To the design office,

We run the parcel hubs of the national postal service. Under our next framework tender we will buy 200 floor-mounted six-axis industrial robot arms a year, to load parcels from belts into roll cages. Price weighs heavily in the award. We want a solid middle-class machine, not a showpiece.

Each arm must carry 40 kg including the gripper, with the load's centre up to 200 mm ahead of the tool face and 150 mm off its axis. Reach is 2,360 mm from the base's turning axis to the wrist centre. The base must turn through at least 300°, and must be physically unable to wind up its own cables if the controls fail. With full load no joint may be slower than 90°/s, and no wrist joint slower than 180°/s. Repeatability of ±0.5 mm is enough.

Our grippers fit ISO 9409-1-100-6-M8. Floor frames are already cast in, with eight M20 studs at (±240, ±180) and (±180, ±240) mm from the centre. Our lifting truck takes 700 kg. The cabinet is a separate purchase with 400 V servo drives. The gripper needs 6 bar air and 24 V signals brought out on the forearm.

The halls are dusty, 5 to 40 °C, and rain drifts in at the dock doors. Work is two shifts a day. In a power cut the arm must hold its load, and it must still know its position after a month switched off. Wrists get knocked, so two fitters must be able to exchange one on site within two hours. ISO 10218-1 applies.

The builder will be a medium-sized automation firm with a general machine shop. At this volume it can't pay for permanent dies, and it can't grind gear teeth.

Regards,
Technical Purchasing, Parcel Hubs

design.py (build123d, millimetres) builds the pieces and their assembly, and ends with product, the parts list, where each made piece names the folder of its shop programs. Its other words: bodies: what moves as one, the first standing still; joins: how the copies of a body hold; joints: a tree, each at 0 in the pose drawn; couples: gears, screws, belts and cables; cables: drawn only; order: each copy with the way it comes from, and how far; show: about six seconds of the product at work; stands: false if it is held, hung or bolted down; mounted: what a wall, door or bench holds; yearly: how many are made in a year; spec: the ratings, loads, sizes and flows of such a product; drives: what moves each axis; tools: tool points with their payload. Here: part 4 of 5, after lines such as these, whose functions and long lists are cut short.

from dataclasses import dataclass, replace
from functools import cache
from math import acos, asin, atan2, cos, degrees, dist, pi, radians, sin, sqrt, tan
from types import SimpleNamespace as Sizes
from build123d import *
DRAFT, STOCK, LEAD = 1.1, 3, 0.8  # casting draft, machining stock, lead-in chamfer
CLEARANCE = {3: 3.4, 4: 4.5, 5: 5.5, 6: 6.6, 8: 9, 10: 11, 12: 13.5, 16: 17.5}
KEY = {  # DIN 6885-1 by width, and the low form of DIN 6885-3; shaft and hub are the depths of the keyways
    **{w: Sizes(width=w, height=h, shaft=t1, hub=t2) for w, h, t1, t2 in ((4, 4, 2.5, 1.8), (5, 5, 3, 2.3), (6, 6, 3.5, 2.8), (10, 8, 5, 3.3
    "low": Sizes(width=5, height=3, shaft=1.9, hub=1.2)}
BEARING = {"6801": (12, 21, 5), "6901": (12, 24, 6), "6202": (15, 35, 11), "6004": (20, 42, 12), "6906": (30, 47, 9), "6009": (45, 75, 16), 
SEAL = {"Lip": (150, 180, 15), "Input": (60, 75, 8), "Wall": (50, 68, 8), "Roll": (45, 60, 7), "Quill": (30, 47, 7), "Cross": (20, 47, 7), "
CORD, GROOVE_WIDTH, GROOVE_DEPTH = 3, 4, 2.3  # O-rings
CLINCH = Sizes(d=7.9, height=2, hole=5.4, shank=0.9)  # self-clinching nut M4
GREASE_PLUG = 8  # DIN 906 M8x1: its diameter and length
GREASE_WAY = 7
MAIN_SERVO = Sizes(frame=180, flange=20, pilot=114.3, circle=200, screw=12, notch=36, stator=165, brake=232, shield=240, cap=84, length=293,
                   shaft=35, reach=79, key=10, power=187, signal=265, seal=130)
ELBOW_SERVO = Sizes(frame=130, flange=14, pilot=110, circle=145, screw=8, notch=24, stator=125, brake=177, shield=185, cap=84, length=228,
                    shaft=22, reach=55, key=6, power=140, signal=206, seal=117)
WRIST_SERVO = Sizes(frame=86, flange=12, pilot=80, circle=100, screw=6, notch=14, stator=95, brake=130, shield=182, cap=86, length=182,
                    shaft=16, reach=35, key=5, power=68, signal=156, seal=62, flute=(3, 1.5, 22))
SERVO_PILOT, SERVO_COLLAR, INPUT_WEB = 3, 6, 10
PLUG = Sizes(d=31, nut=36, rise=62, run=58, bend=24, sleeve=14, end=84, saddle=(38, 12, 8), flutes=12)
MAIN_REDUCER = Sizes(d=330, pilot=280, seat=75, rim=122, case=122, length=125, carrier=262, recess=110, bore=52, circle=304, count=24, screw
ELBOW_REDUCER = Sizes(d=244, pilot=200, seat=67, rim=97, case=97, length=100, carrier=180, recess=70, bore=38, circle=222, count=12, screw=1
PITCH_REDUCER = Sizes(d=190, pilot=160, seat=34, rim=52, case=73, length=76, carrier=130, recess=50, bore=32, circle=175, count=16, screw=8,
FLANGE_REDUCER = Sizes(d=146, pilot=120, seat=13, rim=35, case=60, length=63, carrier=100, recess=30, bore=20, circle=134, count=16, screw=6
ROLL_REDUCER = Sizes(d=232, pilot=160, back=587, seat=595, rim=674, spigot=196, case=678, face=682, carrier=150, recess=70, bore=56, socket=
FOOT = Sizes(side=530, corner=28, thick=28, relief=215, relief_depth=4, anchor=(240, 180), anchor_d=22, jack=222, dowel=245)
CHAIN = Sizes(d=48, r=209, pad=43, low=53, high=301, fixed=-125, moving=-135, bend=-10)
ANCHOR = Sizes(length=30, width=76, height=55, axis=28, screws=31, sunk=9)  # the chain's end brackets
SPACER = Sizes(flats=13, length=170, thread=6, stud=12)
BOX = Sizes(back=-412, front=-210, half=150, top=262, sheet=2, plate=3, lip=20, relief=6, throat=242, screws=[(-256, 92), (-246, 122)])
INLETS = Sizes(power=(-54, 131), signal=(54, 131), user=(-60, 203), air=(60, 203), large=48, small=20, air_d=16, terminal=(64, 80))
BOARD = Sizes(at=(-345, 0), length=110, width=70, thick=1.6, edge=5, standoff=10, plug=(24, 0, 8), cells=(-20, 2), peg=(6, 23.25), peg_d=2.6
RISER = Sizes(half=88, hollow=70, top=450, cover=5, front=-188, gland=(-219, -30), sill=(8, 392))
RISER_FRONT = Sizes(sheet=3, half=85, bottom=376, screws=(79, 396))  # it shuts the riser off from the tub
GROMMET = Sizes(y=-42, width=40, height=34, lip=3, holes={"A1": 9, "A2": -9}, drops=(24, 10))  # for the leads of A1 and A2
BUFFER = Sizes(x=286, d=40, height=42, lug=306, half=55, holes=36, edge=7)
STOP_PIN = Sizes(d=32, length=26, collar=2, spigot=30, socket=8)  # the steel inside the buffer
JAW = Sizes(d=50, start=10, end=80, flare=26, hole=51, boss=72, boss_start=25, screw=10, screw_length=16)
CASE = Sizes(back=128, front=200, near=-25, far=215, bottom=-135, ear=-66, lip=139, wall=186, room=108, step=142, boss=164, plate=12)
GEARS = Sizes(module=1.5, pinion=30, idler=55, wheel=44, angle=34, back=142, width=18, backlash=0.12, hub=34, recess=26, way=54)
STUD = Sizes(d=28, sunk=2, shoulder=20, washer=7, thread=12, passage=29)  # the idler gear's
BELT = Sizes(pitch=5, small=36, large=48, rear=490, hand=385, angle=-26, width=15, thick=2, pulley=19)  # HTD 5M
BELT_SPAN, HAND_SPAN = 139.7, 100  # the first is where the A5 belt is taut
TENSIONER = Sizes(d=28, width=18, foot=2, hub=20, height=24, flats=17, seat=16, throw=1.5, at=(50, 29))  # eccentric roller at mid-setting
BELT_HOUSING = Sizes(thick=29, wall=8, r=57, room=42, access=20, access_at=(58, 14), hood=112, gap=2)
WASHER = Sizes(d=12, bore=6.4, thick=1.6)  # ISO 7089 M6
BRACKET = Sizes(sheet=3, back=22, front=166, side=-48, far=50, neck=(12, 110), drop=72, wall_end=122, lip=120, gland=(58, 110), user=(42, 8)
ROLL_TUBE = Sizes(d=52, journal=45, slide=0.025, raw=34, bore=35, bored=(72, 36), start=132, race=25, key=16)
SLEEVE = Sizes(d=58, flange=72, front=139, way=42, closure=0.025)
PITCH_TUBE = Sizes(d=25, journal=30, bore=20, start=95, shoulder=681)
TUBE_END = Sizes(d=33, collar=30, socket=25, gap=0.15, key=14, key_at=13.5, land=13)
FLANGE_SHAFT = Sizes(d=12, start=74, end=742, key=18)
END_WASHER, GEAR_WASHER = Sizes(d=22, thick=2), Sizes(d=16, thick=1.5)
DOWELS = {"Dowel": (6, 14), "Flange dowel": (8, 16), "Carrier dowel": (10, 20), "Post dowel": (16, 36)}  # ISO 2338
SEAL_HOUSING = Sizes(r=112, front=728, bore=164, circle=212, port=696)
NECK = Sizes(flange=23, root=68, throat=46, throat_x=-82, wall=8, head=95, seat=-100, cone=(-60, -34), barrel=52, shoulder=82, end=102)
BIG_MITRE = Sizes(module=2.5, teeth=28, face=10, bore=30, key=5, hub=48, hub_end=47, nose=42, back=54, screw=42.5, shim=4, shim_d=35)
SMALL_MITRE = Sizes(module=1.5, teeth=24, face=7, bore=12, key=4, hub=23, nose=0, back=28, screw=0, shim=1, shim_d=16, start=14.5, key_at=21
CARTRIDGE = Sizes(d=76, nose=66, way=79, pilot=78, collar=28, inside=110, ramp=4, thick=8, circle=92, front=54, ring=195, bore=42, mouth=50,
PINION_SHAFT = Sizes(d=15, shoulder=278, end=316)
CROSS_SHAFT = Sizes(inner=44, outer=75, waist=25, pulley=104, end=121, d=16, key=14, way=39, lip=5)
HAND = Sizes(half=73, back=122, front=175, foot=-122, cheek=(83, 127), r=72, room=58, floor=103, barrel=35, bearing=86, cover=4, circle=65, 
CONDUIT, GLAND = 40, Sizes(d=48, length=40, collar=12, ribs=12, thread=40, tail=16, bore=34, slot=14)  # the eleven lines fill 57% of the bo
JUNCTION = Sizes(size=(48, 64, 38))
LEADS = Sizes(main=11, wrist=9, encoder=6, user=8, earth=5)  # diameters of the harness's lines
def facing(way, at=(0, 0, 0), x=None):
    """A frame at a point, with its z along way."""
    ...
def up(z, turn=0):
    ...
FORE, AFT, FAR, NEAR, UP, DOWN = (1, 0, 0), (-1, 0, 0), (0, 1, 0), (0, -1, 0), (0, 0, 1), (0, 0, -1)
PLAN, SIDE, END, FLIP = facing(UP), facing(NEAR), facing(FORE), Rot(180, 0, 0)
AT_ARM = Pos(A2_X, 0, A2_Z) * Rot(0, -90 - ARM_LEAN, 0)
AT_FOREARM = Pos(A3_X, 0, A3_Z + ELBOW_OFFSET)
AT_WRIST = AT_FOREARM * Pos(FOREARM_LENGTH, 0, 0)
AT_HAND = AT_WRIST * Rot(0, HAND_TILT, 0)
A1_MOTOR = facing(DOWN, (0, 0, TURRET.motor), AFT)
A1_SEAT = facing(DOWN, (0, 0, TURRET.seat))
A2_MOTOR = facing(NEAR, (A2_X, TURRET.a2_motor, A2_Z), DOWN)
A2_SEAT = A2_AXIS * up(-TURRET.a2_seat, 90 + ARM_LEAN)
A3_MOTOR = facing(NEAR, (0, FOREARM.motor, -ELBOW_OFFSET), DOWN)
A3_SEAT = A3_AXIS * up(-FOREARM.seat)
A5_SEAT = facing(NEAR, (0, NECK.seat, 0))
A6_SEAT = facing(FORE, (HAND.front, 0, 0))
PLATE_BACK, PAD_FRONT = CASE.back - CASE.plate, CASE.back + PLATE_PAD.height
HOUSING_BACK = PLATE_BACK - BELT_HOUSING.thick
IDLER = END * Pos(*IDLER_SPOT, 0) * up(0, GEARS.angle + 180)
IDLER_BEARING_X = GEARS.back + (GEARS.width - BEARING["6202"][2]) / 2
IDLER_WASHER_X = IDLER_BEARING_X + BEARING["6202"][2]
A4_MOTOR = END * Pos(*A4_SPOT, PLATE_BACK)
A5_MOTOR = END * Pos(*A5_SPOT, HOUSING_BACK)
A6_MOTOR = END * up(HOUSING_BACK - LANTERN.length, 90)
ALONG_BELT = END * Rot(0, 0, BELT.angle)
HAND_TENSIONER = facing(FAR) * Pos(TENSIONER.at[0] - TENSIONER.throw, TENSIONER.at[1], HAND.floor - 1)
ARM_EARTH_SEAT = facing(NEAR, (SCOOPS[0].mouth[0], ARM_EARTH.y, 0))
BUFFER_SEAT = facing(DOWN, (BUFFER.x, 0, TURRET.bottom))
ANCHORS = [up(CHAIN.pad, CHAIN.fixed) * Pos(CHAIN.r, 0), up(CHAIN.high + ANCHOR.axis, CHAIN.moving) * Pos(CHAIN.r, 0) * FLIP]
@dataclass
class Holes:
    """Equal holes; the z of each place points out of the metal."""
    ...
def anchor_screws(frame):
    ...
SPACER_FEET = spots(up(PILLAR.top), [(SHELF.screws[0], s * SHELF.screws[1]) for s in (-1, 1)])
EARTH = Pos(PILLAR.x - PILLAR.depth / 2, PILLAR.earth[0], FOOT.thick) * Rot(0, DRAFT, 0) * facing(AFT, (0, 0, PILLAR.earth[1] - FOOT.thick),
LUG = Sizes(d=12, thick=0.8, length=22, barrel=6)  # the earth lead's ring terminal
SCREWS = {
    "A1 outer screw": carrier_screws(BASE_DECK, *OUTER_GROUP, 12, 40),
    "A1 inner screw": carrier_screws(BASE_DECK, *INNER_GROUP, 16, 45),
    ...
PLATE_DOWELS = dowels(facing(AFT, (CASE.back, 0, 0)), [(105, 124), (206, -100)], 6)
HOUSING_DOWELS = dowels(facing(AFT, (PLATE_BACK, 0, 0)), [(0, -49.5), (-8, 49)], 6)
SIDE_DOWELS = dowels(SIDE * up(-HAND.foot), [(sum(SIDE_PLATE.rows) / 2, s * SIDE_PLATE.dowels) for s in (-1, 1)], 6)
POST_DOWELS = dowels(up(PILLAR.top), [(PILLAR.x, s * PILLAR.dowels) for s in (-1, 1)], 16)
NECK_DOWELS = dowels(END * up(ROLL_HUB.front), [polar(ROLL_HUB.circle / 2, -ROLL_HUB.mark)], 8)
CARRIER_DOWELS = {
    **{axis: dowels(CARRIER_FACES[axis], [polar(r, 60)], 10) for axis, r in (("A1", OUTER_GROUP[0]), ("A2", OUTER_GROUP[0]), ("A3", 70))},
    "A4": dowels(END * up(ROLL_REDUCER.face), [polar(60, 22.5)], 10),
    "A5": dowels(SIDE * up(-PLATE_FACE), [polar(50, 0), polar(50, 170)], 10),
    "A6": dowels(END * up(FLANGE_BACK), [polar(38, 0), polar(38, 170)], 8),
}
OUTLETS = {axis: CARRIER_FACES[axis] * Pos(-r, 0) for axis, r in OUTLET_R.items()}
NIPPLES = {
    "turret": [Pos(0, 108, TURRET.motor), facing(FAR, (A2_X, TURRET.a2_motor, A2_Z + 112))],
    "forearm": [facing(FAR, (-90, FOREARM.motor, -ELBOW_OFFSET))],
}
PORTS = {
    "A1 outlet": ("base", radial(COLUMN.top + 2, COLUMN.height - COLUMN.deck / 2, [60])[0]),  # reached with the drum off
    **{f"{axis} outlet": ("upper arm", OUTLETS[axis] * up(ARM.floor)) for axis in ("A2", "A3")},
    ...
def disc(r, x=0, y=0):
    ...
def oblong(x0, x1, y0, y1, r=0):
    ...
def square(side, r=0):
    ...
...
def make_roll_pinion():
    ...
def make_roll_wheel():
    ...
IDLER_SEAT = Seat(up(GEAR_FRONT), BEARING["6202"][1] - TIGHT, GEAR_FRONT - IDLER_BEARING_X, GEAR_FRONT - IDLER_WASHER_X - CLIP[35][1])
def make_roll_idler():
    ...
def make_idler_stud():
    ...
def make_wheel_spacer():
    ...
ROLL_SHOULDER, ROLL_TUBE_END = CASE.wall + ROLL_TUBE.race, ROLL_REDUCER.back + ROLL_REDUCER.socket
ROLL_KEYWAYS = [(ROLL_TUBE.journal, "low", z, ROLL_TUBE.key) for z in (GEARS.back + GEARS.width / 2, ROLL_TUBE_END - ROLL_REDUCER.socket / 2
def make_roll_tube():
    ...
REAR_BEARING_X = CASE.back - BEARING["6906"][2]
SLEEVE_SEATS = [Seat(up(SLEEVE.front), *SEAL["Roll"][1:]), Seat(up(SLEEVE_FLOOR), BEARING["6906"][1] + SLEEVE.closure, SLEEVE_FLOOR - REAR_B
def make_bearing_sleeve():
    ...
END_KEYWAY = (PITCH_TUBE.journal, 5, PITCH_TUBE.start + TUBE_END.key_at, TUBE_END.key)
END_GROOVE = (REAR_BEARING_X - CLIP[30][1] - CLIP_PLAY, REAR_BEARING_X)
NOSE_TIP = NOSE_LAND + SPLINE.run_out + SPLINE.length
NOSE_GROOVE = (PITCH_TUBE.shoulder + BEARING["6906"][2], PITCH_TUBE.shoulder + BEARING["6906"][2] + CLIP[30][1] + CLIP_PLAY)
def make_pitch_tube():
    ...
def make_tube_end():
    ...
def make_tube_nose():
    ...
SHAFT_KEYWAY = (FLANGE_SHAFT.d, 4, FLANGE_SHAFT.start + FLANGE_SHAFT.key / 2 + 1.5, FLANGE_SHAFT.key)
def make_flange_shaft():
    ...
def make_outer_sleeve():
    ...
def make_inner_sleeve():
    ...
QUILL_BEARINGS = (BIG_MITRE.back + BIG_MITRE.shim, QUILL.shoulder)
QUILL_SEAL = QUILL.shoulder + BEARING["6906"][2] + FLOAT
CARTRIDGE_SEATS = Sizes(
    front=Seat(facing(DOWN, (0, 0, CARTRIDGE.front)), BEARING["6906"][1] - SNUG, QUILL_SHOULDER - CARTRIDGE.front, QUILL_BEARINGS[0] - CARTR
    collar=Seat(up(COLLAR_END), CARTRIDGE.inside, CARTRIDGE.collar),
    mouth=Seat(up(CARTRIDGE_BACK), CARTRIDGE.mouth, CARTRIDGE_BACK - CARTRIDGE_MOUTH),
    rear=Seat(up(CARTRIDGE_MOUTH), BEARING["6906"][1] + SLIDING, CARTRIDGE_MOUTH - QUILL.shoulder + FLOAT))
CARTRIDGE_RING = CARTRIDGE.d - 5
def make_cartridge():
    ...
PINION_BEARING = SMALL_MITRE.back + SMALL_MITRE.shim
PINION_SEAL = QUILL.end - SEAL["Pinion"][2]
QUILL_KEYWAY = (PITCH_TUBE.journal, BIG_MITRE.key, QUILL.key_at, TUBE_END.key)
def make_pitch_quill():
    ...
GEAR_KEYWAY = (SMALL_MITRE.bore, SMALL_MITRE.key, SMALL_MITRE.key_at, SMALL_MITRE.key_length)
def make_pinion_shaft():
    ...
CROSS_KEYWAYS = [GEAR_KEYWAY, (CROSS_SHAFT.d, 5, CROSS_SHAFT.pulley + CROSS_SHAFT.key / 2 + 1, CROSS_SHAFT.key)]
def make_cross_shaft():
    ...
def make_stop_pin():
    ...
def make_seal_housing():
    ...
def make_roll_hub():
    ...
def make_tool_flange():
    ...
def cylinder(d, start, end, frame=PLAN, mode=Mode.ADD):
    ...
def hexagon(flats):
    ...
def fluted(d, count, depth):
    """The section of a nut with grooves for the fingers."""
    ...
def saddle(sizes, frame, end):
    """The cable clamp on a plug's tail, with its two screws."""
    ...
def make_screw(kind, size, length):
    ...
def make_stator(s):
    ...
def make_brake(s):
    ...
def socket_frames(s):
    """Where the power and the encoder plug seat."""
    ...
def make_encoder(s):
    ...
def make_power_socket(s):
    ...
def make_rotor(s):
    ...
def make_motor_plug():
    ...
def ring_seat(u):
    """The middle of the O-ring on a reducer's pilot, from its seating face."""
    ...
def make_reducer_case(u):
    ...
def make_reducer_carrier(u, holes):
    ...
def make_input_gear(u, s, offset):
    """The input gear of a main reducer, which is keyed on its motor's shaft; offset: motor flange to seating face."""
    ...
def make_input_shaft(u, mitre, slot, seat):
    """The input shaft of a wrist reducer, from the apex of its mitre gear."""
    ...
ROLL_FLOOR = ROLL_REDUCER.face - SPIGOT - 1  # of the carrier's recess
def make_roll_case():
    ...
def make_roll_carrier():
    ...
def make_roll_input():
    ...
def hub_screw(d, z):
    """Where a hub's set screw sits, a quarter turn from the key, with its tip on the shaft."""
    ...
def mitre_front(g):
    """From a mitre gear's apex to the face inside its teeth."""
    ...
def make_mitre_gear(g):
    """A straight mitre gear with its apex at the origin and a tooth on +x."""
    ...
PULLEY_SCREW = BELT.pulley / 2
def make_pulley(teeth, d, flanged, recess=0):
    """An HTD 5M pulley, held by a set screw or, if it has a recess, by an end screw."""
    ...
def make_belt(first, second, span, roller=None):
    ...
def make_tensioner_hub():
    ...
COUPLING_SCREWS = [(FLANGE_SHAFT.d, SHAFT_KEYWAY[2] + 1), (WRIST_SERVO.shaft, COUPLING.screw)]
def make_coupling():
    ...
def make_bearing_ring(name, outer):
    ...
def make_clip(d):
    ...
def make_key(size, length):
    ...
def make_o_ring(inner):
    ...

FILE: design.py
def make_seal(name):
    """A radial shaft seal whose open side, at z = 0, faces the lubricant; its lip and its rubber rim are drawn a little into shaft and bore."""
    d, outside, w = SEAL[name]
    r, s = outside / 2 + 0.1, (outside - d) / 2
    lip = d / 2 - 0.02 * s
    with BuildPart() as seal:
        turned([(r, 0), (r, w), (lip + 0.13 * s, w), (lip + 0.13 * s, 0.47 * w), (lip, 0.27 * w), (lip + 0.13 * s, 0.13 * w), (lip + s / 3, 0.13 * w), (lip + s / 3, 0.8 * w),
                (r - 0.2 * s, 0.8 * w), (r - 0.2 * s, 0)])
    return seal.part


def make_seal_race():
    with BuildPart() as race:
        turned(shaft(CASE.wall, (SEAL["Wall"][0], ROLL_SHOULDER), bore=ROLL_TUBE.journal))
    return race.part


def make_ring(d, inner, height):
    with BuildPart() as washer:
        prism(disc(d / 2) - disc(inner / 2), PLAN, 0, height)
    return washer.part


def make_dowel(d, length):
    with BuildPart() as dowel:
        cylinder(d, 0, length)
        chamfer(dowel.edges().filter_by(GeomType.CIRCLE), d / 10)
    return dowel.part


def make_clinch_nut():
    with BuildPart() as nut:
        turned([(2, -CLINCH.shank), (CLINCH.hole / 2, -CLINCH.shank), (CLINCH.hole / 2, 0), (CLINCH.d / 2, 0), (CLINCH.d / 2, CLINCH.height), (2, CLINCH.height)])
    return nut.part


def make_access_cap():
    r = BELT_HOUSING.access / 2
    with BuildPart() as cap:
        turned([(0, -4), (r - 0.5, -4), (r + 0.8, -3), (r - 0.2, -2.6), (r + 0.8, -1.6), (r - 0.2, -1.2), (r - 0.2, 0), (r + 2, 0), (r + 2, 1.5), (0, 1.5)])
    return cap.part


def make_earth_lug():
    with BuildPart() as lug:
        prism(hull(LUG.d / 2, LUG.barrel / 2, LUG.length - LUG.barrel / 2) - disc(CLEARANCE[6] / 2), PLAN, 0, LUG.thick)
        cylinder(LUG.barrel, LUG.length / 2, LUG.length, END * Pos(0, LUG.barrel / 2 + 0.2))
    return lug.part


def make_nipple():
    with BuildPart() as nipple:
        turned([(0, -6), (4, -6), (4, 0), (2.4, 4), (2.4, 7), (3.25, 8.5), (2.2, 11), (0, 11)])
        prism(hexagon(10), PLAN, 0, 4)
    return nipple.part


def make_buffer():
    with BuildPart() as buffer:
        bore_r = STOP_PIN.d / 2 - 0.2
        turned([(bore_r, STOP_PIN.collar), (BUFFER.d / 2, STOP_PIN.collar), (BUFFER.d / 2, BUFFER.height, 2), (bore_r, BUFFER.height)])
    return buffer.part


def make_spacer():
    s = SPACER
    with BuildPart() as spacer:
        prism(hexagon(s.flats), PLAN, 0, s.length)
        cylinder(s.thread, -s.stud, 0)
        cylinder(s.thread, s.length - s.stud, s.length, mode=Mode.SUBTRACT)
    return spacer.part


def make_chain_anchor():
    a = ANCHOR
    with BuildPart() as anchor:
        prism(oblong(-a.width / 2, a.width / 2, -a.length / 2, a.length / 2, 3), PLAN, 0, a.height)
        cylinder(CHAIN.d + 0.4, -a.length, a.length, facing(FAR, (0, 0, a.axis)), Mode.SUBTRACT)
        drill(anchor_screws(PLAN).cleared(a.sunk))
    return anchor.part


def make_gland():
    g = GLAND
    with BuildPart() as gland:
        cylinder(g.d + 1, 0, g.collar)
        prism(fluted(g.d, g.ribs, 1.5), PLAN, g.collar, g.length)
        cylinder(g.thread, -g.tail, 0)
        cylinder(g.bore, -g.tail, g.length, mode=Mode.SUBTRACT)
        cylinder(CONDUIT + 0.4, 10, g.length, mode=Mode.SUBTRACT)
    return gland.part


def make_grommet():
    g, back, front = GROMMET, RISER.gland[0] + JUNCTION.size[0] / 2, RISER.front + RISER_FRONT.sheet
    with BuildPart() as grommet:
        prism(grommet_face(g.lip), END, back, RISER.front)
        prism(grommet_face(), END, RISER.front, front)
        prism(grommet_face(g.lip), END, front, front + g.lip)
        for y in g.holes.values():
            for d, drop in zip((LEADS.main, LEADS.encoder), g.drops):
                cylinder(d, back, front + g.lip, END * Pos(g.y + y, RISER.top - drop), Mode.SUBTRACT)
    return grommet.part


def make_conduit_jaw():
    j, grip = JAW, CONDUIT / 2 + 0.05
    with BuildPart() as jaw:
        turned([(j.d / 2, j.start), (j.d / 2, j.end - LEAD), (j.d / 2 - LEAD, j.end), (GLAND.bore / 2, j.end), (GLAND.bore / 2, j.end - 5), (grip, j.end - 5),
                (grip, j.start + j.flare / 2, 80), (j.d / 2 - 1.2, j.start)])
    return jaw.part


def make_junction():
    x, y, z = JUNCTION.size
    with BuildPart() as junction:
        prism(oblong(-x / 2, x / 2, -y / 2, y / 2, 4), PLAN, -z, 0)
        cylinder(GLAND.thread, -GLAND.tail, 0, mode=Mode.SUBTRACT)
    return junction.part


def inlet_sizes(d):
    """Nut height, thread length from the panel's inner face, and length inside it."""
    return 4, BOX.plate + 4 + d / 4 + 4, d / 2 + 8


def make_inlet(d):
    """A panel socket or coupling; z = 0 is the panel's inner face."""
    _, thread, inside = inlet_sizes(d)
    with BuildPart() as inlet:
        turned([(0, -inside), (d / 2 - 1, -inside), (d / 2 - 1, -3), (d / 2 + 4, -3), (d / 2 + 4, 0), (d / 2, 0), (d / 2, thread), (0, thread)])
    return inlet.part


def make_inlet_nut(d):
    with BuildPart() as nut:
        prism((square(d + 5, 3) if d == INLETS.small else hexagon(d + 5)) - disc(d / 2), PLAN, 0, inlet_sizes(d)[0])
    return nut.part


LINE_PLUGS = {INLETS.large: Sizes(d=58, nut=30, grip=38, neck=26, length=86, saddle=(38, 16, 7), cable=18, stub=50), INLETS.small: Sizes(d=26, nut=15, grip=20, neck=14, length=42, saddle=(22, 9, 5), cable=10, stub=28)}


def make_line_plug(d):
    p, (nut, thread, _) = LINE_PLUGS[d], inlet_sizes(d)
    with BuildPart() as plug:
        turned([(0, 0), (p.d / 2 - 1.5, 0), (p.d / 2 - 1.5, p.grip), (p.neck / 2, p.length - p.saddle[2] - 2), (p.neck / 2, p.length), (0, p.length)])
        prism(fluted(p.d, PLUG.flutes, 1), PLAN, p.nut / 3, p.nut)
        saddle(p.saddle, up(0, 90), p.length - 1)
        cylinder(d, 0, thread - nut - BOX.plate + 1, mode=Mode.SUBTRACT)
    return plug.part


def make_line_cable(d):
    p = LINE_PLUGS[d]
    with BuildPart() as cable:
        cylinder(p.cable, p.length, p.length + p.stub)
    return cable.part


# ================================================================ where each copy sits
def way(frame, direction):
    """A direction of a link's frame in the product's."""
    return tuple((frame * Pos(*direction)).position - frame.position)


def reach(frame):
    """The z of a frame."""
    return way(frame, UP)


MOTORS = {  # axis: servo, body, flange, heading of its plugs
    "A1": (MAIN_SERVO, "turret", A1_MOTOR, (0, 1, -1)),
    "A2": (MAIN_SERVO, "turret", A2_MOTOR, (3, -4, 0)),
    "A3": (ELBOW_SERVO, "forearm", AT_FOREARM * A3_MOTOR, AFT),
    "A4": (WRIST_SERVO, "forearm", AT_FOREARM * A4_MOTOR, (-2, 0, -3)),
    "A5": (WRIST_SERVO, "forearm", AT_FOREARM * A5_MOTOR, (-2, 0, -3)),
    "A6": (WRIST_SERVO, "forearm", AT_FOREARM * A6_MOTOR, (-1, 1, 0)),
}
SERVOS = {"Main": ("A1", "A2"), "Elbow": ("A3",), "Wrist": ("A4", "A5", "A6")}
PLUGS = {axis: [Plane((at * f).position, x_dir=heading, z_dir=reach(at * f)).location for f in socket_frames(servo)] for axis, (servo, _, at, heading) in MOTORS.items()}

# Shafts: z along the shaft, x toward its keys. Mitre gears: the origin is the apex, and each driven one stands half a tooth round.
ALONG = AT_FOREARM * END
SHAFTS = ALONG * up(0, 90)
PINIONS = AT_WRIST * facing(AFT, x=UP)
BIG_HALF, SMALL_HALF = (180 / g.teeth for g in (BIG_MITRE, SMALL_MITRE))
A5_INPUT = AT_WRIST * SIDE * up(0, BIG_HALF)
CROSS = [AT_WRIST * facing(FAR) * up(0, SMALL_HALF), AT_HAND * facing(FAR, (HAND_SPAN, 0, 0))]
A6_INPUT = AT_HAND * facing(FORE, (HAND_SPAN, 0, 0)) * up(0, SMALL_HALF)
CROSS_BODIES = ("first cross shaft", "second cross shaft")
ROLL_TUBE_AT = ALONG * up(0, GEARS.angle + 180 / GEARS.wheel)
A4_ROTOR = AT_FOREARM * A4_MOTOR * up(0, GEARS.angle)
A4_PINION = A4_ROTOR * up(-PLATE_BACK)
A4_IDLER = AT_FOREARM * IDLER
TENSIONER_AT = AT_HAND * HAND_TENSIONER
ROLLER_AT = TENSIONER_AT * Pos(TENSIONER.throw, 0, TENSIONER.foot)
LINKS = {"base": PLAN, "turret": PLAN, "upper arm": AT_ARM, "forearm": AT_FOREARM, "wrist": AT_WRIST, "hand": AT_HAND}
A5_PULLEY = AT_FOREARM * A5_MOTOR * up(BELT_HOUSING.wall + 1)
PULLEY_X = HOUSING_BACK + BELT_HOUSING.wall + 1
REDUCERS = {  # axis: unit, body and place of the case, body and place of the carrier, the carrier's screws and their frame
    "A1": (MAIN_REDUCER, "turret", A1_SEAT, "base", A1_SEAT, ("A1 outer screw", "A1 inner screw"), PLAN),
    "A2": (MAIN_REDUCER, "turret", A2_SEAT, "upper arm", A2_SEAT, ("A2 outer screw", "A2 inner screw"), AT_ARM),
    "A3": (ELBOW_REDUCER, "forearm", AT_FOREARM * A3_SEAT, "upper arm", AT_FOREARM * A3_SEAT, ("A3 outer screw", "A3 inner screw"), AT_ARM),
    "A5": (PITCH_REDUCER, "wrist", AT_WRIST * A5_SEAT, "hand", AT_HAND * A5_SEAT, ("A5 carrier screw",), AT_HAND),
    "A6": (FLANGE_REDUCER, "hand", AT_HAND * A6_SEAT, "flange", AT_HAND * A6_SEAT, ("Flange screw",), AT_HAND),
}
CARRIER_THREADS = {axis: [SCREWS[n].tapped().moved(at.inverse() * link) for n in names] for axis, (_, _, _, _, at, names, link) in REDUCERS.items()}
CARRIER_HOLES = {axis: [h.moved(at.inverse() * link) for h in (CARRIER_DOWELS[axis][0], *([Holes([OUTLETS[axis]], GREASE_WAY, u.length, through=True)] if axis in OUTLETS else []))]
                 for axis, (u, _, _, _, at, _, link) in REDUCERS.items()}
GLANDS = [Pos(*RISER.gland, RISER.top + RISER.cover), AT_FOREARM * facing(NEAR, (BRACKET.gland[0], BRACKET.side, BRACKET.gland[1]), UP)]
JUNCTIONS = [GLANDS[0] * up(-RISER.cover), GLANDS[1] * up(-BRACKET.sheet)]
PANEL = [facing(AFT, (PANEL_INSIDE, *at)) for at, _ in INLET_HOLES]
TOP_INLETS = [AT_FOREARM * Pos(*at, CASE.step) for at, _ in BRACKET_HOLES]
INLET_PLACES = {"Power": [("base", PANEL[0])], "Signal": [("base", PANEL[1])], "User": [("base", PANEL[2]), ("forearm", TOP_INLETS[0])], "Air": [("base", PANEL[3]), ("forearm", TOP_INLETS[1])]}
BEARINGS = {  # name: size, then the body of the inner ring, of the outer ring, and the place of each
    "Roll bearing": ("6009", [("roll tube", "forearm", ALONG * up(ROLL_BEARING_X))]),
    "Idler bearing": ("6202", [("forearm", "roll idler", A4_IDLER * up(IDLER_BEARING_X))]),
    "Pitch bearing": ("6906", [("pitch tube", "wrist", ALONG * up(PITCH_TUBE.shoulder)), ("pitch tube", "forearm", ALONG * up(REAR_BEARING_X))]),
    "Quill bearing": ("6906", [("pitch tube", "wrist", PINIONS * up(z)) for z in QUILL_BEARINGS]),
    "Shaft bearing": ("6801", [("A6 rotor", "pitch tube", at) for at in (ALONG * up(NOSE_TIP - BEARING["6801"][2]), ALONG * up(PITCH_TUBE.start), PINIONS * up(PINION_SHAFT.shoulder))]),
    "Pinion bearing": ("6901", [("A6 rotor", "pitch tube", PINIONS * up(PINION_BEARING))]),
    "Cross bearing": ("6004", [(body, holder, at * up(z)) for body, holder, at in zip(CROSS_BODIES, ("wrist", "hand"), CROSS) for z in (CROSS_SHAFT.inner, CROSS_SHAFT.outer)]),
    "Cheek bearing": ("6912", [("wrist", "hand", AT_WRIST * facing(FAR) * up(HAND.bearing))]),
}
SEALS = {  # name: the body, the holder and the place of each
    "Lip": [("forearm", "Seal housing", ALONG * up(SEAL_HOUSING.front - SEAL["Lip"][2]))],
    "Input": [("forearm", "A4 reducer case", ALONG * up(ROLL_REDUCER.back + SEAL["Input"][2]) * FLIP)],
    "Wall": [("forearm", "Forearm", ALONG * up(CASE.wall + 1))],
    "Roll": [("forearm", "Bearing sleeve", ALONG * up(SLEEVE.front) * FLIP), ("wrist", "A4 reducer carrier", ALONG * up(ROLL_FLOOR - SEAL["Roll"][2]))],
    "Quill": [("wrist", "Cartridge", PINIONS * up(QUILL_SEAL))],
    "Pinion": [("pitch tube", "Pitch quill", PINIONS * up(PINION_SEAL))],
    "Cross": [(body, holder, at * up(NECK.end - SEAL["Cross"][2])) for body, holder, at in zip(("wrist", "hand"), ("Wrist housing", "Hand"), CROSS)],
}
PINS = {  # name: the body, the holder, the link and the holes of each set of dowels
    "Dowel": [("forearm", "Forearm", AT_FOREARM, PLATE_DOWELS), ("hand", "Hand", AT_HAND, SIDE_DOWELS), ("forearm", "Motor plate", AT_FOREARM, HOUSING_DOWELS)],
    "Flange dowel": [("flange", "A6 reducer carrier", AT_HAND, CARRIER_DOWELS["A6"]), ("wrist", "Roll hub", AT_FOREARM, NECK_DOWELS)],
    "Carrier dowel": [(body, f"{axis} reducer carrier", link, CARRIER_DOWELS[axis]) for axis, body, link in (
        ("A1", "base", PLAN), ("A2", "upper arm", AT_ARM), ("A3", "upper arm", AT_ARM), ("A4", "wrist", AT_FOREARM), ("A5", "hand", AT_HAND))],
    "Post dowel": [("base", "Base", PLAN, POST_DOWELS)],
}
SHAFT_ENDS = [("A4 rotor", A4_PINION * up(PINION_FLOOR)), *((body, at * up(CROSS_SHAFT.end)) for body, at in zip(CROSS_BODIES, CROSS))]
SMALL_MITRES = [("A6 rotor", PINIONS), *zip(CROSS_BODIES, CROSS), ("A6 input", A6_INPUT)]
BIG_MITRES = [("pitch tube", PINIONS), ("A5 input", A5_INPUT)]
SCREW_LINKS = {
    ("base", PLAN): ["A1 outer", "A1 inner", "Stop", "Shelf", "Anchor", "Earth", "Box", "Lid", "Panel", "Terminal", "Drum", "Seam", "Board"],
    ("turret", PLAN): ["A1 case", "A1 motor", "A2 case", "A2 motor", "Skirt", "Riser", "Front", "Hanger", "Stop pin"],
    ("upper arm", AT_ARM): ["A2 outer", "A2 inner", "A3 outer", "A3 inner", "Arm earth"],
    ("forearm", AT_FOREARM): ["A3 case", "A3 motor", "Plate", "Housing", "Slide", "Idler", "A4 motor", "A5 motor", "A6 motor", "Bracket", "A4 case", "Seal housing"],
    ("wrist", AT_FOREARM): ["Hub"],
    ("wrist", AT_WRIST): ["Neck", "Cartridge", "A5 case"],
    ("hand", AT_HAND): ["A5 carrier", "Side plate", "Hand tensioner", "Cover", "A6 case"],
    ("flange", AT_HAND): ["Flange"],
}


def keyed(at, slot):
    return at * key_frame(*slot[:3])


def clip_place(link, seat):
    return link * seat.place * up(-seat.clip)


PLACES = {  # piece: the body and place of each copy
    **{name: [("base", PLAN)] for name in ("Base", "Drum", "Box", "Box lid", "Connector panel", "Stop post", "Chain shelf")},
    "Battery board": [("base", Pos(*BOARD.at, FOOT.thick + BOARD.standoff))],
    "Standoff": [("base", s * up(-BOARD.standoff - BOARD.thick)) for s in SCREWS["Board screw"].seats],
    "Clinch nut": [("base", p * up(-BOX.sheet) * FLIP) for p in TRAY_NUTS.places],
    "Earth lug": [("base", EARTH), ("upper arm", AT_ARM * ARM_EARTH_SEAT)],
    **{name: [("turret", PLAN)] for name in ("Turret", "Skirt", "Riser cover", "Riser front", "Grommet")},
    **{name: [("turret", BUFFER_SEAT)] for name in ("Stop pin", "Buffer")},
    "Chain anchor": list(zip(("base", "turret"), ANCHORS)),
    "Spacer": [("base", foot) for foot in SPACER_FEET],
    "Upper arm": [("upper arm", AT_ARM)],
    "Conduit jaw": [("upper arm", AT_ARM * at) for at in JAWS],
    "Jaw screw": [("upper arm", AT_ARM * at) for at in JAW_SCREWS],
    **{name: [("forearm", AT_FOREARM)] for name in ("Forearm", "Motor plate", "Belt housing", "Motor slide", "Conduit bracket")},
    "Slide washer": [("forearm", AT_FOREARM * s * up(-WASHER.thick)) for s in SCREWS["Slide screw"].seats],
    "Lantern": [("forearm", AT_FOREARM * A6_MOTOR)],
    **{name: [("forearm", ALONG)] for name in ("Seal housing", "Bearing sleeve")},
    **{f"{name} seal": [(body, at) for body, _, at in fits] for name, fits in SEALS.items()},
    "Roll pinion": [("A4 rotor", A4_PINION)],
    "Roll idler": [("roll idler", A4_IDLER)],
    "Idler stud": [("forearm", A4_IDLER)],
    "Idler washer": [("forearm", A4_IDLER * up(IDLER_WASHER_X))],

    "Idler bearing clip": [("roll idler", clip_place(A4_IDLER, IDLER_SEAT))],
    **{name: [("roll tube", ROLL_TUBE_AT)] for name in ("Roll tube", "Roll wheel", "Wheel spacer", "Seal race")},
    "Roll hub": [("wrist", ALONG)],
    "Wrist housing": [("wrist", AT_WRIST)],
    **{name: [("pitch tube", SHAFTS)] for name in ("Pitch tube", "Tube end", "Tube nose", "Outer sleeve")},
    **{name: [("A6 rotor", SHAFTS)] for name in ("Flange shaft", "Inner sleeve", "Coupling")},
    "Cartridge": [("wrist", PINIONS)],
    "Cartridge ring": [("wrist", PINIONS * up(CARTRIDGE.ring))],
    "Pitch quill": [("pitch tube", PINIONS)],
    "Pinion shaft": [("A6 rotor", PINIONS)],
    "Cross shaft": list(zip(CROSS_BODIES, CROSS)),
    **{name: [("hand", AT_HAND)] for name in ("Hand", "Side plate", "Belt cover")},
    "Tool flange": [("flange", AT_HAND * END)],
    **{f"{size} servo {part}": [(MOTORS[a][1], MOTORS[a][2]) for a in axes] for size, axes in SERVOS.items() for part in ("stator", "brake", "encoder", "socket")},
    **{f"{size} servo rotor": [(f"{a} rotor", A4_ROTOR if a == "A4" else MOTORS[a][2]) for a in axes] for size, axes in SERVOS.items()},
    **{f"{name} plug": [(MOTORS[a][1], PLUGS[a][k]) for a in MOTORS] for k, name in enumerate(("Motor", "Encoder"))},
    **{f"{a} reducer case": [r[1:3]] for a, r in REDUCERS.items()},
    **{f"{a} reducer carrier": [r[3:5]] for a, r in REDUCERS.items()},
    **{f"{a} reducer input": [(f"{a} rotor", MOTORS[a][2])] for a in ("A1", "A2", "A3")},
    "Input screw": [(f"{a} rotor", MOTORS[a][2] * up(MOTORS[a][0].reach + 1 + INPUT_WEB)) for a in ("A1", "A2", "A3")],
    "A4 reducer case": [("forearm", ALONG)],
    "A4 reducer carrier": [("wrist", ALONG)],
    "A4 reducer input": [("roll tube", ROLL_TUBE_AT)],
    "A5 reducer input": [("A5 input", A5_INPUT)],
    "A6 reducer input": [("A6 input", A6_INPUT)],
    **{f"{a} case ring": [(r[1], r[2] * up(ring_seat(r[0])))] for a, r in REDUCERS.items()},
    "A4 case ring": [("forearm", ALONG * up(ROLL_REDUCER.case - GROOVE_DEPTH + CORD / 2))],
    **{f"{a} motor ring": [(MOTORS[a][1], MOTORS[a][2] * up(GROOVE_DEPTH - CORD / 2))] for a in ("A1", "A2", "A3")},
    "A4 motor ring": [("forearm", AT_FOREARM * A4_PILOT_FACE * up(CORD / 2 - GROOVE_DEPTH))],
    **{f"{name} inner": [(inner, at) for inner, _, at in fits] for name, (_, fits) in BEARINGS.items()},
    **{f"{name} outer": [(outer, at) for _, outer, at in fits] for name, (_, fits) in BEARINGS.items()},
    "Roll bearing clip": [("forearm", clip_place(AT_FOREARM, FOREARM_SEATS.bearing))],
    "Wheel clip": [("roll tube", ROLL_TUBE_AT * up(GEARS.back))],
    "Pitch bearing clip": [("wrist", clip_place(PINIONS, CARTRIDGE_SEATS.front)), ("forearm", clip_place(ALONG, SLEEVE_SEATS[1]))],
    "Tube clip": [("pitch tube", SHAFTS * up(NOSE_GROOVE[0]) * FLIP), ("pitch tube", SHAFTS * up(END_GROOVE[1]))],
    "Cross bearing clip": [("wrist", clip_place(AT_WRIST, NECK_SEATS.bearings)), ("hand", clip_place(AT_HAND, HAND_SEATS.bearings))],
    "Roll key": [("roll tube", keyed(ROLL_TUBE_AT, slot)) for slot in ROLL_KEYWAYS],
    "Pitch key": [("pitch tube", keyed(SHAFTS, END_KEYWAY)), *((body, keyed(at, QUILL_KEYWAY)) for body, at in BIG_MITRES)],
    "Coupling key": [("A6 rotor", keyed(SHAFTS, SHAFT_KEYWAY))],
    "Mitre key": [(body, keyed(at, GEAR_KEYWAY)) for body, at in SMALL_MITRES],
    "Pulley key": [(body, keyed(at, CROSS_KEYWAYS[1])) for body, at in zip(CROSS_BODIES, CROSS)],
    "Large mitre gear": BIG_MITRES,
    "Large shim": [(body, at * up(BIG_MITRE.back)) for body, at in BIG_MITRES],
    "Small mitre gear": SMALL_MITRES,
    "Small shim": [(body, at * up(SMALL_MITRE.back)) for body, at in SMALL_MITRES],
    "Gear washer": [(body, at * up(mitre_front(SMALL_MITRE)) * FLIP) for body, at in SMALL_MITRES],
    "Gear screw": [(body, at * up(mitre_front(SMALL_MITRE) - GEAR_WASHER.thick) * FLIP) for body, at in SMALL_MITRES],
    "Motor pulley": [("A5 rotor", A5_PULLEY)],
    "Tube pulley": [("pitch tube", SHAFTS * up(PULLEY_X))],
    "Hand pulley": [(body, at * up(CROSS_SHAFT.pulley)) for body, at in zip(CROSS_BODIES, CROSS)],
    "Pitch belt": [("forearm", AT_FOREARM * ALONG_BELT * up(PULLEY_X))],
    "Hand belt": [("hand", AT_HAND * facing(FAR) * up(CROSS_SHAFT.pulley))],
    "Tensioner hub": [("hand", TENSIONER_AT)],
    "Tensioner roller": [("hand roller", ROLLER_AT)],
    "Access cap": [("forearm", AT_FOREARM * HOUSING_SEATS[1].place)],
    "Coupling screw": [("A6 rotor", SHAFTS * hub_screw(d, z)) for d, z in COUPLING_SCREWS],
    "Pulley screw": [("pitch tube", SHAFTS * up(PULLEY_X) * hub_screw(PITCH_TUBE.journal, PULLEY_SCREW)), ("A5 rotor", A5_PULLEY * hub_screw(WRIST_SERVO.shaft, PULLEY_SCREW))],
    "Mitre screw": [(body, at * hub_screw(BIG_MITRE.bore, BIG_MITRE.screw)) for body, at in BIG_MITRES],
    "End washer": SHAFT_ENDS,
    "End screw": [(body, at * up(END_WASHER.thick)) for body, at in SHAFT_ENDS],
    **{name: [(body, link * p * up(-DOWELS[name][1] / 2)) for body, _, link, holes in sets for p in holes[0].places] for name, sets in PINS.items()},
    "Grease nipple": [(body, LINKS[body] * p) for body in NIPPLES for p in NIPPLES[body]],
    "Grease plug": [(body, LINKS[body] * p * up(-0.5)) for body, p in PORTS.values()],
    "Conduit gland": list(zip(("turret", "forearm"), GLANDS)),
    "Junction box": list(zip(("turret", "forearm"), JUNCTIONS)),
    **{f"{name} socket": places for name, places in INLET_PLACES.items()},
    **{f"{name} nut": [(body, at * up(BOX.plate)) for body, at in places] for name, places in INLET_PLACES.items()},
    **{f"{name} {part}": [(body, at * up(BOX.plate + inlet_sizes(0)[0])) for body, at in INLET_PLACES[name] if body == "base"] for name in ("Power", "Signal", "User") for part in ("plug", "cable")},
    **{f"{name} screw": [(body, link * s) for s in SCREWS[f"{name} screw"].seats] for (body, link), names in SCREW_LINKS.items() for name in names},
}


def copies(name, piece):
    return [at * piece for _, at in PLACES[name]]


def screws(name):
    s = SCREWS[name]
    return copies(name, make_screw(s.kind, s.size, s.length))


def motor_offset(axis):
    return (MOTORS[axis][2].position - REDUCERS[axis][2].position).length


if __name__ == "__main__":
    assembly = Compound(children=[
        *copies("Base", make_base()),  # Base
        *copies("Drum", make_drum()),  # Drum
        *copies("Box", make_box()),  # Box
        *copies("Box lid", make_box_lid()),  # Box lid
        *copies("Connector panel", make_connector_panel()),  # Connector panel
        *copies("Stop post", make_stop_post()),  # Stop post
        *copies("Chain shelf", make_chain_shelf()),  # Chain shelf
        *copies("Battery board", make_battery_board()),  # Battery board
        *copies("Turret", make_turret()),  # Turret
        *copies("Skirt", make_skirt()),  # Skirt
        *copies("Riser cover", make_riser_cover()),  # Riser cover
        *copies("Riser front", make_riser_front()),  # Riser front
        *copies("Stop pin", make_stop_pin()),  # Stop pin
        *copies("Upper arm", make_upper_arm()),  # Upper arm
        *copies("Forearm", make_forearm()),  # Forearm
        *copies("Motor plate", make_motor_plate()),  # Motor plate
        *copies("Bearing sleeve", make_bearing_sleeve()),  # Bearing sleeve
        *copies("Belt housing", make_belt_housing()),  # Belt housing
        *copies("Motor slide", make_motor_slide()),  # Motor slide
        *copies("Lantern", make_lantern()),  # Lantern
        *copies("Conduit bracket", make_conduit_bracket()),  # Conduit bracket
        *copies("Roll pinion", make_roll_pinion()),  # Roll pinion
        *copies("Roll idler", make_roll_idler()),  # Roll idler
        *copies("Idler stud", make_idler_stud()),  # Idler stud
        *copies("Roll wheel", make_roll_wheel()),  # Roll wheel
        *copies("Wheel spacer", make_wheel_spacer()),  # Wheel spacer
        *copies("Roll tube", make_roll_tube()),  # Roll tube
        *copies("Seal housing", make_seal_housing()),  # Seal housing
        *copies("Roll hub", make_roll_hub()),  # Roll hub
        *copies("Wrist housing", make_wrist_housing()),  # Wrist housing
        *copies("Pitch tube", make_pitch_tube()),  # Pitch tube
        *copies("Tube end", make_tube_end()),  # Tube end
        *copies("Tube nose", make_tube_nose()),  # Tube nose
        *copies("Flange shaft", make_flange_shaft()),  # Flange shaft
        *copies("Outer sleeve", make_outer_sleeve()),  # Outer sleeve
        *copies("Inner sleeve", make_inner_sleeve()),  # Inner sleeve
        *copies("Cartridge", make_cartridge()),  # Cartridge
        *copies("Pitch quill", make_pitch_quill()),  # Pitch quill
        *copies("Pinion shaft", make_pinion_shaft()),  # Pinion shaft
        *copies("Cross shaft", make_cross_shaft()),  # Cross shaft
        *copies("Hand", make_hand()),  # Hand
        *copies("Side plate", make_side_plate()),  # Side plate
        *copies("Belt cover", make_belt_cover()),  # Belt cover
        *copies("Tool flange", make_tool_flange()),  # Tool flange
        *copies("Main servo stator", make_stator(MAIN_SERVO)),  # Main servo stator
        *copies("Main servo brake", make_brake(MAIN_SERVO)),  # Main servo brake
        *copies("Main servo encoder", make_encoder(MAIN_SERVO)),  # Main servo encoder
        *copies("Main servo socket", make_power_socket(MAIN_SERVO)),  # Main servo socket
        *copies("Main servo rotor", make_rotor(MAIN_SERVO)),  # Main servo rotor
        *copies("Elbow servo stator", make_stator(ELBOW_SERVO)),  # Elbow servo stator
        *copies("Elbow servo brake", make_brake(ELBOW_SERVO)),  # Elbow servo brake
        *copies("Elbow servo encoder", make_encoder(ELBOW_SERVO)),  # Elbow servo encoder
        *copies("Elbow servo socket", make_power_socket(ELBOW_SERVO)),  # Elbow servo socket
        *copies("Elbow servo rotor", make_rotor(ELBOW_SERVO)),  # Elbow servo rotor
        *copies("Wrist servo stator", make_stator(WRIST_SERVO)),  # Wrist servo stator
        *copies("Wrist servo brake", make_brake(WRIST_SERVO)),  # Wrist servo brake
        *copies("Wrist servo encoder", make_encoder(WRIST_SERVO)),  # Wrist servo encoder
        *copies("Wrist servo socket", make_power_socket(WRIST_SERVO)),  # Wrist servo socket
        *copies("Wrist servo rotor", make_rotor(WRIST_SERVO)),  # Wrist servo rotor
        *copies("Motor plug", make_motor_plug()),  # Motor plug
        *copies("Encoder plug", make_motor_plug()),  # Encoder plug
        *copies("A1 reducer case", make_reducer_case(MAIN_REDUCER)),  # A1 reducer case
        *copies("A1 reducer carrier", make_reducer_carrier(MAIN_REDUCER, CARRIER_THREADS["A1"] + CARRIER_HOLES["A1"])),  # A1 reducer carrier
        *copies("A1 reducer input", make_input_gear(MAIN_REDUCER, MAIN_SERVO, motor_offset("A1"))),  # A1 reducer input
        *copies("A1 case ring", make_o_ring(MAIN_REDUCER.pilot - 5)),  # A1 case ring
        *copies("A1 motor ring", make_o_ring(MAIN_SERVO.seal)),  # A1 motor ring
        *copies("A2 reducer case", make_reducer_case(MAIN_REDUCER)),  # A2 reducer case
        *copies("A2 reducer carrier", make_reducer_carrier(MAIN_REDUCER, CARRIER_THREADS["A2"] + CARRIER_HOLES["A2"])),  # A2 reducer carrier
        *copies("A2 reducer input", make_input_gear(MAIN_REDUCER, MAIN_SERVO, motor_offset("A2"))),  # A2 reducer input
        *copies("A2 case ring", make_o_ring(MAIN_REDUCER.pilot - 5)),  # A2 case ring
        *copies("A2 motor ring", make_o_ring(MAIN_SERVO.seal)),  # A2 motor ring
        *copies("A3 reducer case", make_reducer_case(ELBOW_REDUCER)),  # A3 reducer case
        *copies("A3 reducer carrier", make_reducer_carrier(ELBOW_REDUCER, CARRIER_THREADS["A3"] + CARRIER_HOLES["A3"])),  # A3 reducer carrier
        *copies("A3 reducer input", make_input_gear(ELBOW_REDUCER, ELBOW_SERVO, motor_offset("A3"))),  # A3 reducer input
        *copies("A3 case ring", make_o_ring(ELBOW_REDUCER.pilot - 5)),  # A3 case ring
        *copies("A3 motor ring", make_o_ring(ELBOW_SERVO.seal)),  # A3 motor ring
        *copies("A4 reducer case", make_roll_case()),  # A4 reducer case
        *copies("A4 reducer carrier", make_roll_carrier()),  # A4 reducer carrier
        *copies("A4 reducer input", make_roll_input()),  # A4 reducer input
        *copies("A4 case ring", make_o_ring(ROLL_REDUCER.ring)),  # A4 case ring
        *copies("A4 motor ring", make_o_ring(WRIST_SERVO.seal)),  # A4 motor ring
        *copies("A5 reducer case", make_reducer_case(PITCH_REDUCER)),  # A5 reducer case
        *copies("A5 reducer carrier", make_reducer_carrier(PITCH_REDUCER, CARRIER_THREADS["A5"] + CARRIER_HOLES["A5"])),  # A5 reducer carrier
        *copies("A5 reducer input", make_input_shaft(PITCH_REDUCER, BIG_MITRE, QUILL_KEYWAY, -NECK.seat)),  # A5 reducer input
        *copies("A5 case ring", make_o_ring(PITCH_REDUCER.pilot - 5)),  # A5 case ring
        *copies("A6 reducer case", make_reducer_case(FLANGE_REDUCER)),  # A6 reducer case
        *copies("A6 reducer carrier", make_reducer_carrier(FLANGE_REDUCER, CARRIER_THREADS["A6"] + CARRIER_HOLES["A6"])),  # A6 reducer carrier
        *copies("A6 reducer input", make_input_shaft(FLANGE_REDUCER, SMALL_MITRE, GEAR_KEYWAY, HAND.front - HAND_SPAN)),  # A6 reducer input
        *copies("A6 case ring", make_o_ring(FLANGE_REDUCER.pilot - 5)),  # A6 case ring
        *copies("Cartridge ring", make_o_ring(CARTRIDGE_RING)),  # Cartridge ring
        *copies("Roll bearing inner", make_bearing_ring("6009", False)),  # Roll bearing inner
        *copies("Roll bearing outer", make_bearing_ring("6009", True)),  # Roll bearing outer
        *copies("Idler bearing inner", make_bearing_ring("6202", False)),  # Idler bearing inner
        *copies("Idler bearing outer", make_bearing_ring("6202", True)),  # Idler bearing outer
        *copies("Pitch bearing inner", make_bearing_ring("6906", False)),  # Pitch bearing inner
        *copies("Pitch bearing outer", make_bearing_ring("6906", True)),  # Pitch bearing outer
        *copies("Quill bearing inner", make_bearing_ring("6906", False)),  # Quill bearing inner
        *copies("Quill bearing outer", make_bearing_ring("6906", True)),  # Quill bearing outer
        *copies("Shaft bearing inner", make_bearing_ring("6801", False)),  # Shaft bearing inner
        *copies("Shaft bearing outer", make_bearing_ring("6801", True)),  # Shaft bearing outer
        *copies("Pinion bearing inner", make_bearing_ring("6901", False)),  # Pinion bearing inner
        *copies("Pinion bearing outer", make_bearing_ring("6901", True)),  # Pinion bearing outer
        *copies("Cross bearing inner", make_bearing_ring("6004", False)),  # Cross bearing inner
        *copies("Cross bearing outer", make_bearing_ring("6004", True)),  # Cross bearing outer
        *copies("Cheek bearing inner", make_bearing_ring("6912", False)),  # Cheek bearing inner
        *copies("Cheek bearing outer", make_bearing_ring("6912", True)),  # Cheek bearing outer
        *copies("Roll bearing clip", make_clip(75)),  # Roll bearing clip
        *copies("Wheel clip", make_clip(45)),  # Wheel clip
        *copies("Idler bearing clip", make_clip(35)),  # Idler bearing clip
        *copies("Idler washer", make_ring(STUD.shoulder, CLEARANCE[8], STUD.washer)),  # Idler washer
        *copies("Pitch bearing clip", make_clip(47)),  # Pitch bearing clip
        *copies("Tube clip", make_clip(30)),  # Tube clip
        *copies("Cross bearing clip", make_clip(42)),  # Cross bearing clip
        *copies("Roll key", make_key("low", ROLL_TUBE.key)),  # Roll key
        *copies("Pitch key", make_key(5, TUBE_END.key)),  # Pitch key
        *copies("Coupling key", make_key(4, FLANGE_SHAFT.key)),  # Coupling key
        *copies("Mitre key", make_key(4, SMALL_MITRE.key_length)),  # Mitre key
        *copies("Pulley key", make_key(5, CROSS_SHAFT.key)),  # Pulley key
        *copies("Large mitre gear", make_mitre_gear(BIG_MITRE)),  # Large mitre gear
        *copies("Large shim", make_ring(BIG_MITRE.shim_d, BIG_MITRE.bore + 0.1, BIG_MITRE.shim)),  # Large shim
        *copies("Small mitre gear", make_mitre_gear(SMALL_MITRE)),  # Small mitre gear
        *copies("Small shim", make_ring(SMALL_MITRE.shim_d, SMALL_MITRE.bore + 0.1, SMALL_MITRE.shim)),  # Small shim
        *copies("Gear washer", make_ring(GEAR_WASHER.d, CLEARANCE[4], GEAR_WASHER.thick)),  # Gear washer
        *copies("Gear screw", make_screw("ISO7380", 4, 10)),  # Gear screw
        *copies("Motor pulley", make_pulley(BELT.small, WRIST_SERVO.shaft, True)),  # Motor pulley
        *copies("Tube pulley", make_pulley(BELT.large, PITCH_TUBE.journal, False)),  # Tube pulley
        *copies("Hand pulley", make_pulley(BELT.small, CROSS_SHAFT.d, True, CROSS_SHAFT.end - CROSS_SHAFT.pulley)),  # Hand pulley
        *copies("Pitch belt", make_belt(BELT.large, BELT.small, BELT_SPAN)),  # Pitch belt
        *copies("Hand belt", make_belt(BELT.small, BELT.small, HAND_SPAN, TENSIONER.at)),  # Hand belt
        *copies("Tensioner hub", make_tensioner_hub()),  # Tensioner hub
        *copies("Tensioner roller", make_ring(TENSIONER.d, TENSIONER.hub + 0.1, TENSIONER.width - 0.2)),  # Tensioner roller
        *copies("Access cap", make_access_cap()),  # Access cap
        *copies("Coupling", make_coupling()),  # Coupling
        *copies("Lip seal", make_seal("Lip")),  # Lip seal
        *copies("Input seal", make_seal("Input")),  # Input seal
        *copies("Wall seal", make_seal("Wall")),  # Wall seal
        *copies("Seal race", make_seal_race()),  # Seal race
        *copies("Roll seal", make_seal("Roll")),  # Roll seal
        *copies("Quill seal", make_seal("Quill")),  # Quill seal
        *copies("Pinion seal", make_seal("Pinion")),  # Pinion seal
        *copies("Cross seal", make_seal("Cross")),  # Cross seal
        *copies("Coupling screw", make_screw("ISO4026", 4, 6)),  # Coupling screw
        *copies("Pulley screw", make_screw("ISO4026", 4, 6)),  # Pulley screw
        *copies("Mitre screw", make_screw("ISO4026", 4, 6)),  # Mitre screw
        *copies("End washer", make_ring(END_WASHER.d, CLEARANCE[5], END_WASHER.thick)),  # End washer
        *copies("End screw", make_screw("ISO7380", 5, 12)),  # End screw
        *copies("Input screw", make_screw("ISO4762", 8, 25)),  # Input screw
        *copies("Dowel", make_dowel(*DOWELS["Dowel"])),  # Dowel
        *copies("Flange dowel", make_dowel(*DOWELS["Flange dowel"])),  # Flange dowel
        *copies("Carrier dowel", make_dowel(*DOWELS["Carrier dowel"])),  # Carrier dowel
        *copies("Post dowel", make_dowel(*DOWELS["Post dowel"])),  # Post dowel
        *copies("Slide washer", make_ring(WASHER.d, WASHER.bore, WASHER.thick)),  # Slide washer
        *copies("Spacer", make_spacer()),  # Spacer
        *copies("Chain anchor", make_chain_anchor()),  # Chain anchor
        *copies("Clinch nut", make_clinch_nut()),  # Clinch nut
        *copies("Earth lug", make_earth_lug()),  # Earth lug
        *copies("Grease plug", make_screw("DIN906", GREASE_PLUG, GREASE_PLUG)),  # Grease plug
        *copies("Standoff", make_ring(STANDOFF_HOLE, 3, BOARD.standoff)),  # Standoff
        *copies("Grease nipple", make_nipple()),  # Grease nipple
        *copies("Buffer", make_buffer()),  # Buffer
        *copies("Conduit gland", make_gland()),  # Conduit gland
        *copies("Conduit jaw", make_conduit_jaw()),  # Conduit jaw
        *copies("Jaw screw", make_screw("ISO4026", JAW.screw, JAW.screw_length)),  # Jaw screw
        *copies("Junction box", make_junction()),  # Junction box
        *copies("Grommet", make_grommet()),  # Grommet
        *copies("Power socket", make_inlet(INLETS.large)),  # Power socket
        *copies("Power nut", make_inlet_nut(INLETS.large)),  # Power nut
        *copies("Power plug", make_line_plug(INLETS.large)),  # Power plug
        *copies("Power cable", make_line_cable(INLETS.large)),  # Power cable
        *copies("Signal socket", make_inlet(INLETS.large)),  # Signal socket
        *copies("Signal nut", make_inlet_nut(INLETS.large)),  # Signal nut
        *copies("Signal plug", make_line_plug(INLETS.large)),  # Signal plug
        *copies("Signal cable", make_line_cable(INLETS.large)),  # Signal cable
        *copies("User socket", make_inlet(INLETS.small)),  # User socket
        *copies("User nut", make_inlet_nut(INLETS.small)),  # User nut
        *copies("User plug", make_line_plug(INLETS.small)),  # User plug
        *copies("User cable", make_line_cable(INLETS.small)),  # User cable
        *copies("Air socket", make_inlet(INLETS.air_d)),  # Air socket
        *copies("Air nut", make_inlet_nut(INLETS.air_d)),  # Air nut
        *screws("A1 outer screw"),  # A1 outer screw
        *screws("A1 inner screw"),  # A1 inner screw
        *screws("Stop screw"),  # Stop screw
        *screws("Shelf screw"),  # Shelf screw
        *screws("Anchor screw"),  # Anchor screw
        *screws("Hanger screw"),  # Hanger screw
        *screws("Stop pin screw"),  # Stop pin screw
        *screws("Earth screw"),  # Earth screw
        *screws("Box screw"),  # Box screw
        *screws("Lid screw"),  # Lid screw
        *screws("Panel screw"),  # Panel screw
        *screws("Terminal screw"),  # Terminal screw
        *screws("Drum screw"),  # Drum screw
        *screws("Seam screw"),  # Seam screw
        *screws("Board screw"),  # Board screw
        *screws("A1 case screw"),  # A1 case screw
        *screws("A1 motor screw"),  # A1 motor screw
        *screws("A2 case screw"),  # A2 case screw
        *screws("A2 motor screw"),  # A2 motor screw
        *screws("Skirt screw"),  # Skirt screw
        *screws("Riser screw"),  # Riser screw
        *screws("Front screw"),  # Front screw
        *screws("A2 outer screw"),  # A2 outer screw
        *screws("A2 inner screw"),  # A2 inner screw
        *screws("A3 outer screw"),  # A3 outer screw
        *screws("A3 inner screw"),  # A3 inner screw
        *screws("Arm earth screw"),  # Arm earth screw
        *screws("A3 case screw"),  # A3 case screw
        *screws("A3 motor screw"),  # A3 motor screw
        *screws("Plate screw"),  # Plate screw
        *screws("Housing screw"),  # Housing screw
        *screws("Idler screw"),  # Idler screw
        *screws("Slide screw"),  # Slide screw
        *screws("Hand tensioner screw"),  # Hand tensioner screw
        *screws("A4 motor screw"),  # A4 motor screw
        *screws("A5 motor screw"),  # A5 motor screw
        *screws("A6 motor screw"),  # A6 motor screw
        *screws("Bracket screw"),  # Bracket screw
        *screws("A4 case screw"),  # A4 case screw
        *screws("Seal housing screw"),  # Seal housing screw
        *screws("Hub screw"),  # Hub screw
        *screws("Neck screw"),  # Neck screw
        *screws("Cartridge screw"),  # Cartridge screw
        *screws("A5 case screw"),  # A5 case screw
        *screws("A5 carrier screw"),  # A5 carrier screw
        *screws("Side plate screw"),  # Side plate screw
        *screws("Cover screw"),  # Cover screw
        *screws("A6 case screw"),  # A6 case screw
        *screws("Flange screw"),  # Flange screw
    ])


# ================================================================ product
TEAL, GREY, DARK, BLACK = "#1f7c90 paint", "#4a4b58 paint", "#3b3c48 paint", "#1d1d1f paint"
# The aluminium castings are solution treated, quenched and aged to T6 before they are machined.
GEAR_STEEL, CAST_AL, BAR_AL = "case-hardening steel 16MnCr5", "aluminium A356", "aluminium 6061-T6"

MADE = {
    "Base": ("ductile iron", TEAL), "Drum": ("steel DC01", DARK), "Box": ("steel DC01", TEAL), "Box lid": ("mild steel S235", TEAL), "Connector panel": ("mild steel S235", TEAL),
    "Stop post": ("structural steel S355", TEAL), "Battery board": ("FR4", "green plastic"), "Turret": ("ductile iron", TEAL), "Skirt": ("steel DC01", DARK), "Riser cover": ("mild steel S235", TEAL),
    "Upper arm": ("ductile iron", TEAL), "Forearm": (CAST_AL, TEAL), "Motor plate": (BAR_AL, GREY), "Belt housing": (BAR_AL, GREY), "Lantern": (BAR_AL, GREY),
    "Conduit bracket": ("mild steel S235", TEAL), "Roll pinion": (GEAR_STEEL, "steel"), "Roll wheel": (GEAR_STEEL, "steel"), "Wheel spacer": ("steel C45", "steel"),
    "Roll tube": ("alloy steel 42CrMo4", "steel"), "Seal housing": (BAR_AL, TEAL), "Roll hub": ("steel C45", TEAL), "Wrist housing": (CAST_AL, TEAL),
    "Pitch tube": ("structural steel S355", "steel"), "Tube end": ("structural steel S355", "steel"), "Flange shaft": ("alloy steel 42CrMo4", "steel"),
    "Cross shaft": ("alloy steel 42CrMo4", "steel"), "Hand": (CAST_AL, TEAL), "Side plate": (CAST_AL, TEAL), "Belt cover": ("aluminium 5052-H32", TEAL),
    "Tool flange": ("alloy steel 42CrMo4", "blackened steel"), "Roll idler": (GEAR_STEEL, "steel"), "Idler stud": ("alloy steel 42CrMo4", "steel"),
    "Chain shelf": ("stainless steel 304", "steel"), "Stop pin": ("alloy steel 42CrMo4", "blackened steel"), "Motor slide": (BAR_AL, GREY), "Bearing sleeve": (BAR_AL, "aluminium"),
    "Cartridge": (BAR_AL, "aluminium"), **{name: ("alloy steel 42CrMo4", "steel") for name in ("Tube nose", "Outer sleeve", "Inner sleeve", "Pitch quill", "Pinion shaft")},
    "Riser front": ("mild steel S235", TEAL),
}


def keyed_bore(d, key):
    """A bought hub's bore. Those on the thin-walled tubes are ordered with a smaller keyway than their bore usually has."""
    k = KEY[key]
    return f"bore {d} H7 with {'special ' * (d >= PITCH_TUBE.journal)}keyway {k.width} JS9 x {k.hub}" + ", cut to order" * (d >= PITCH_TUBE.journal)
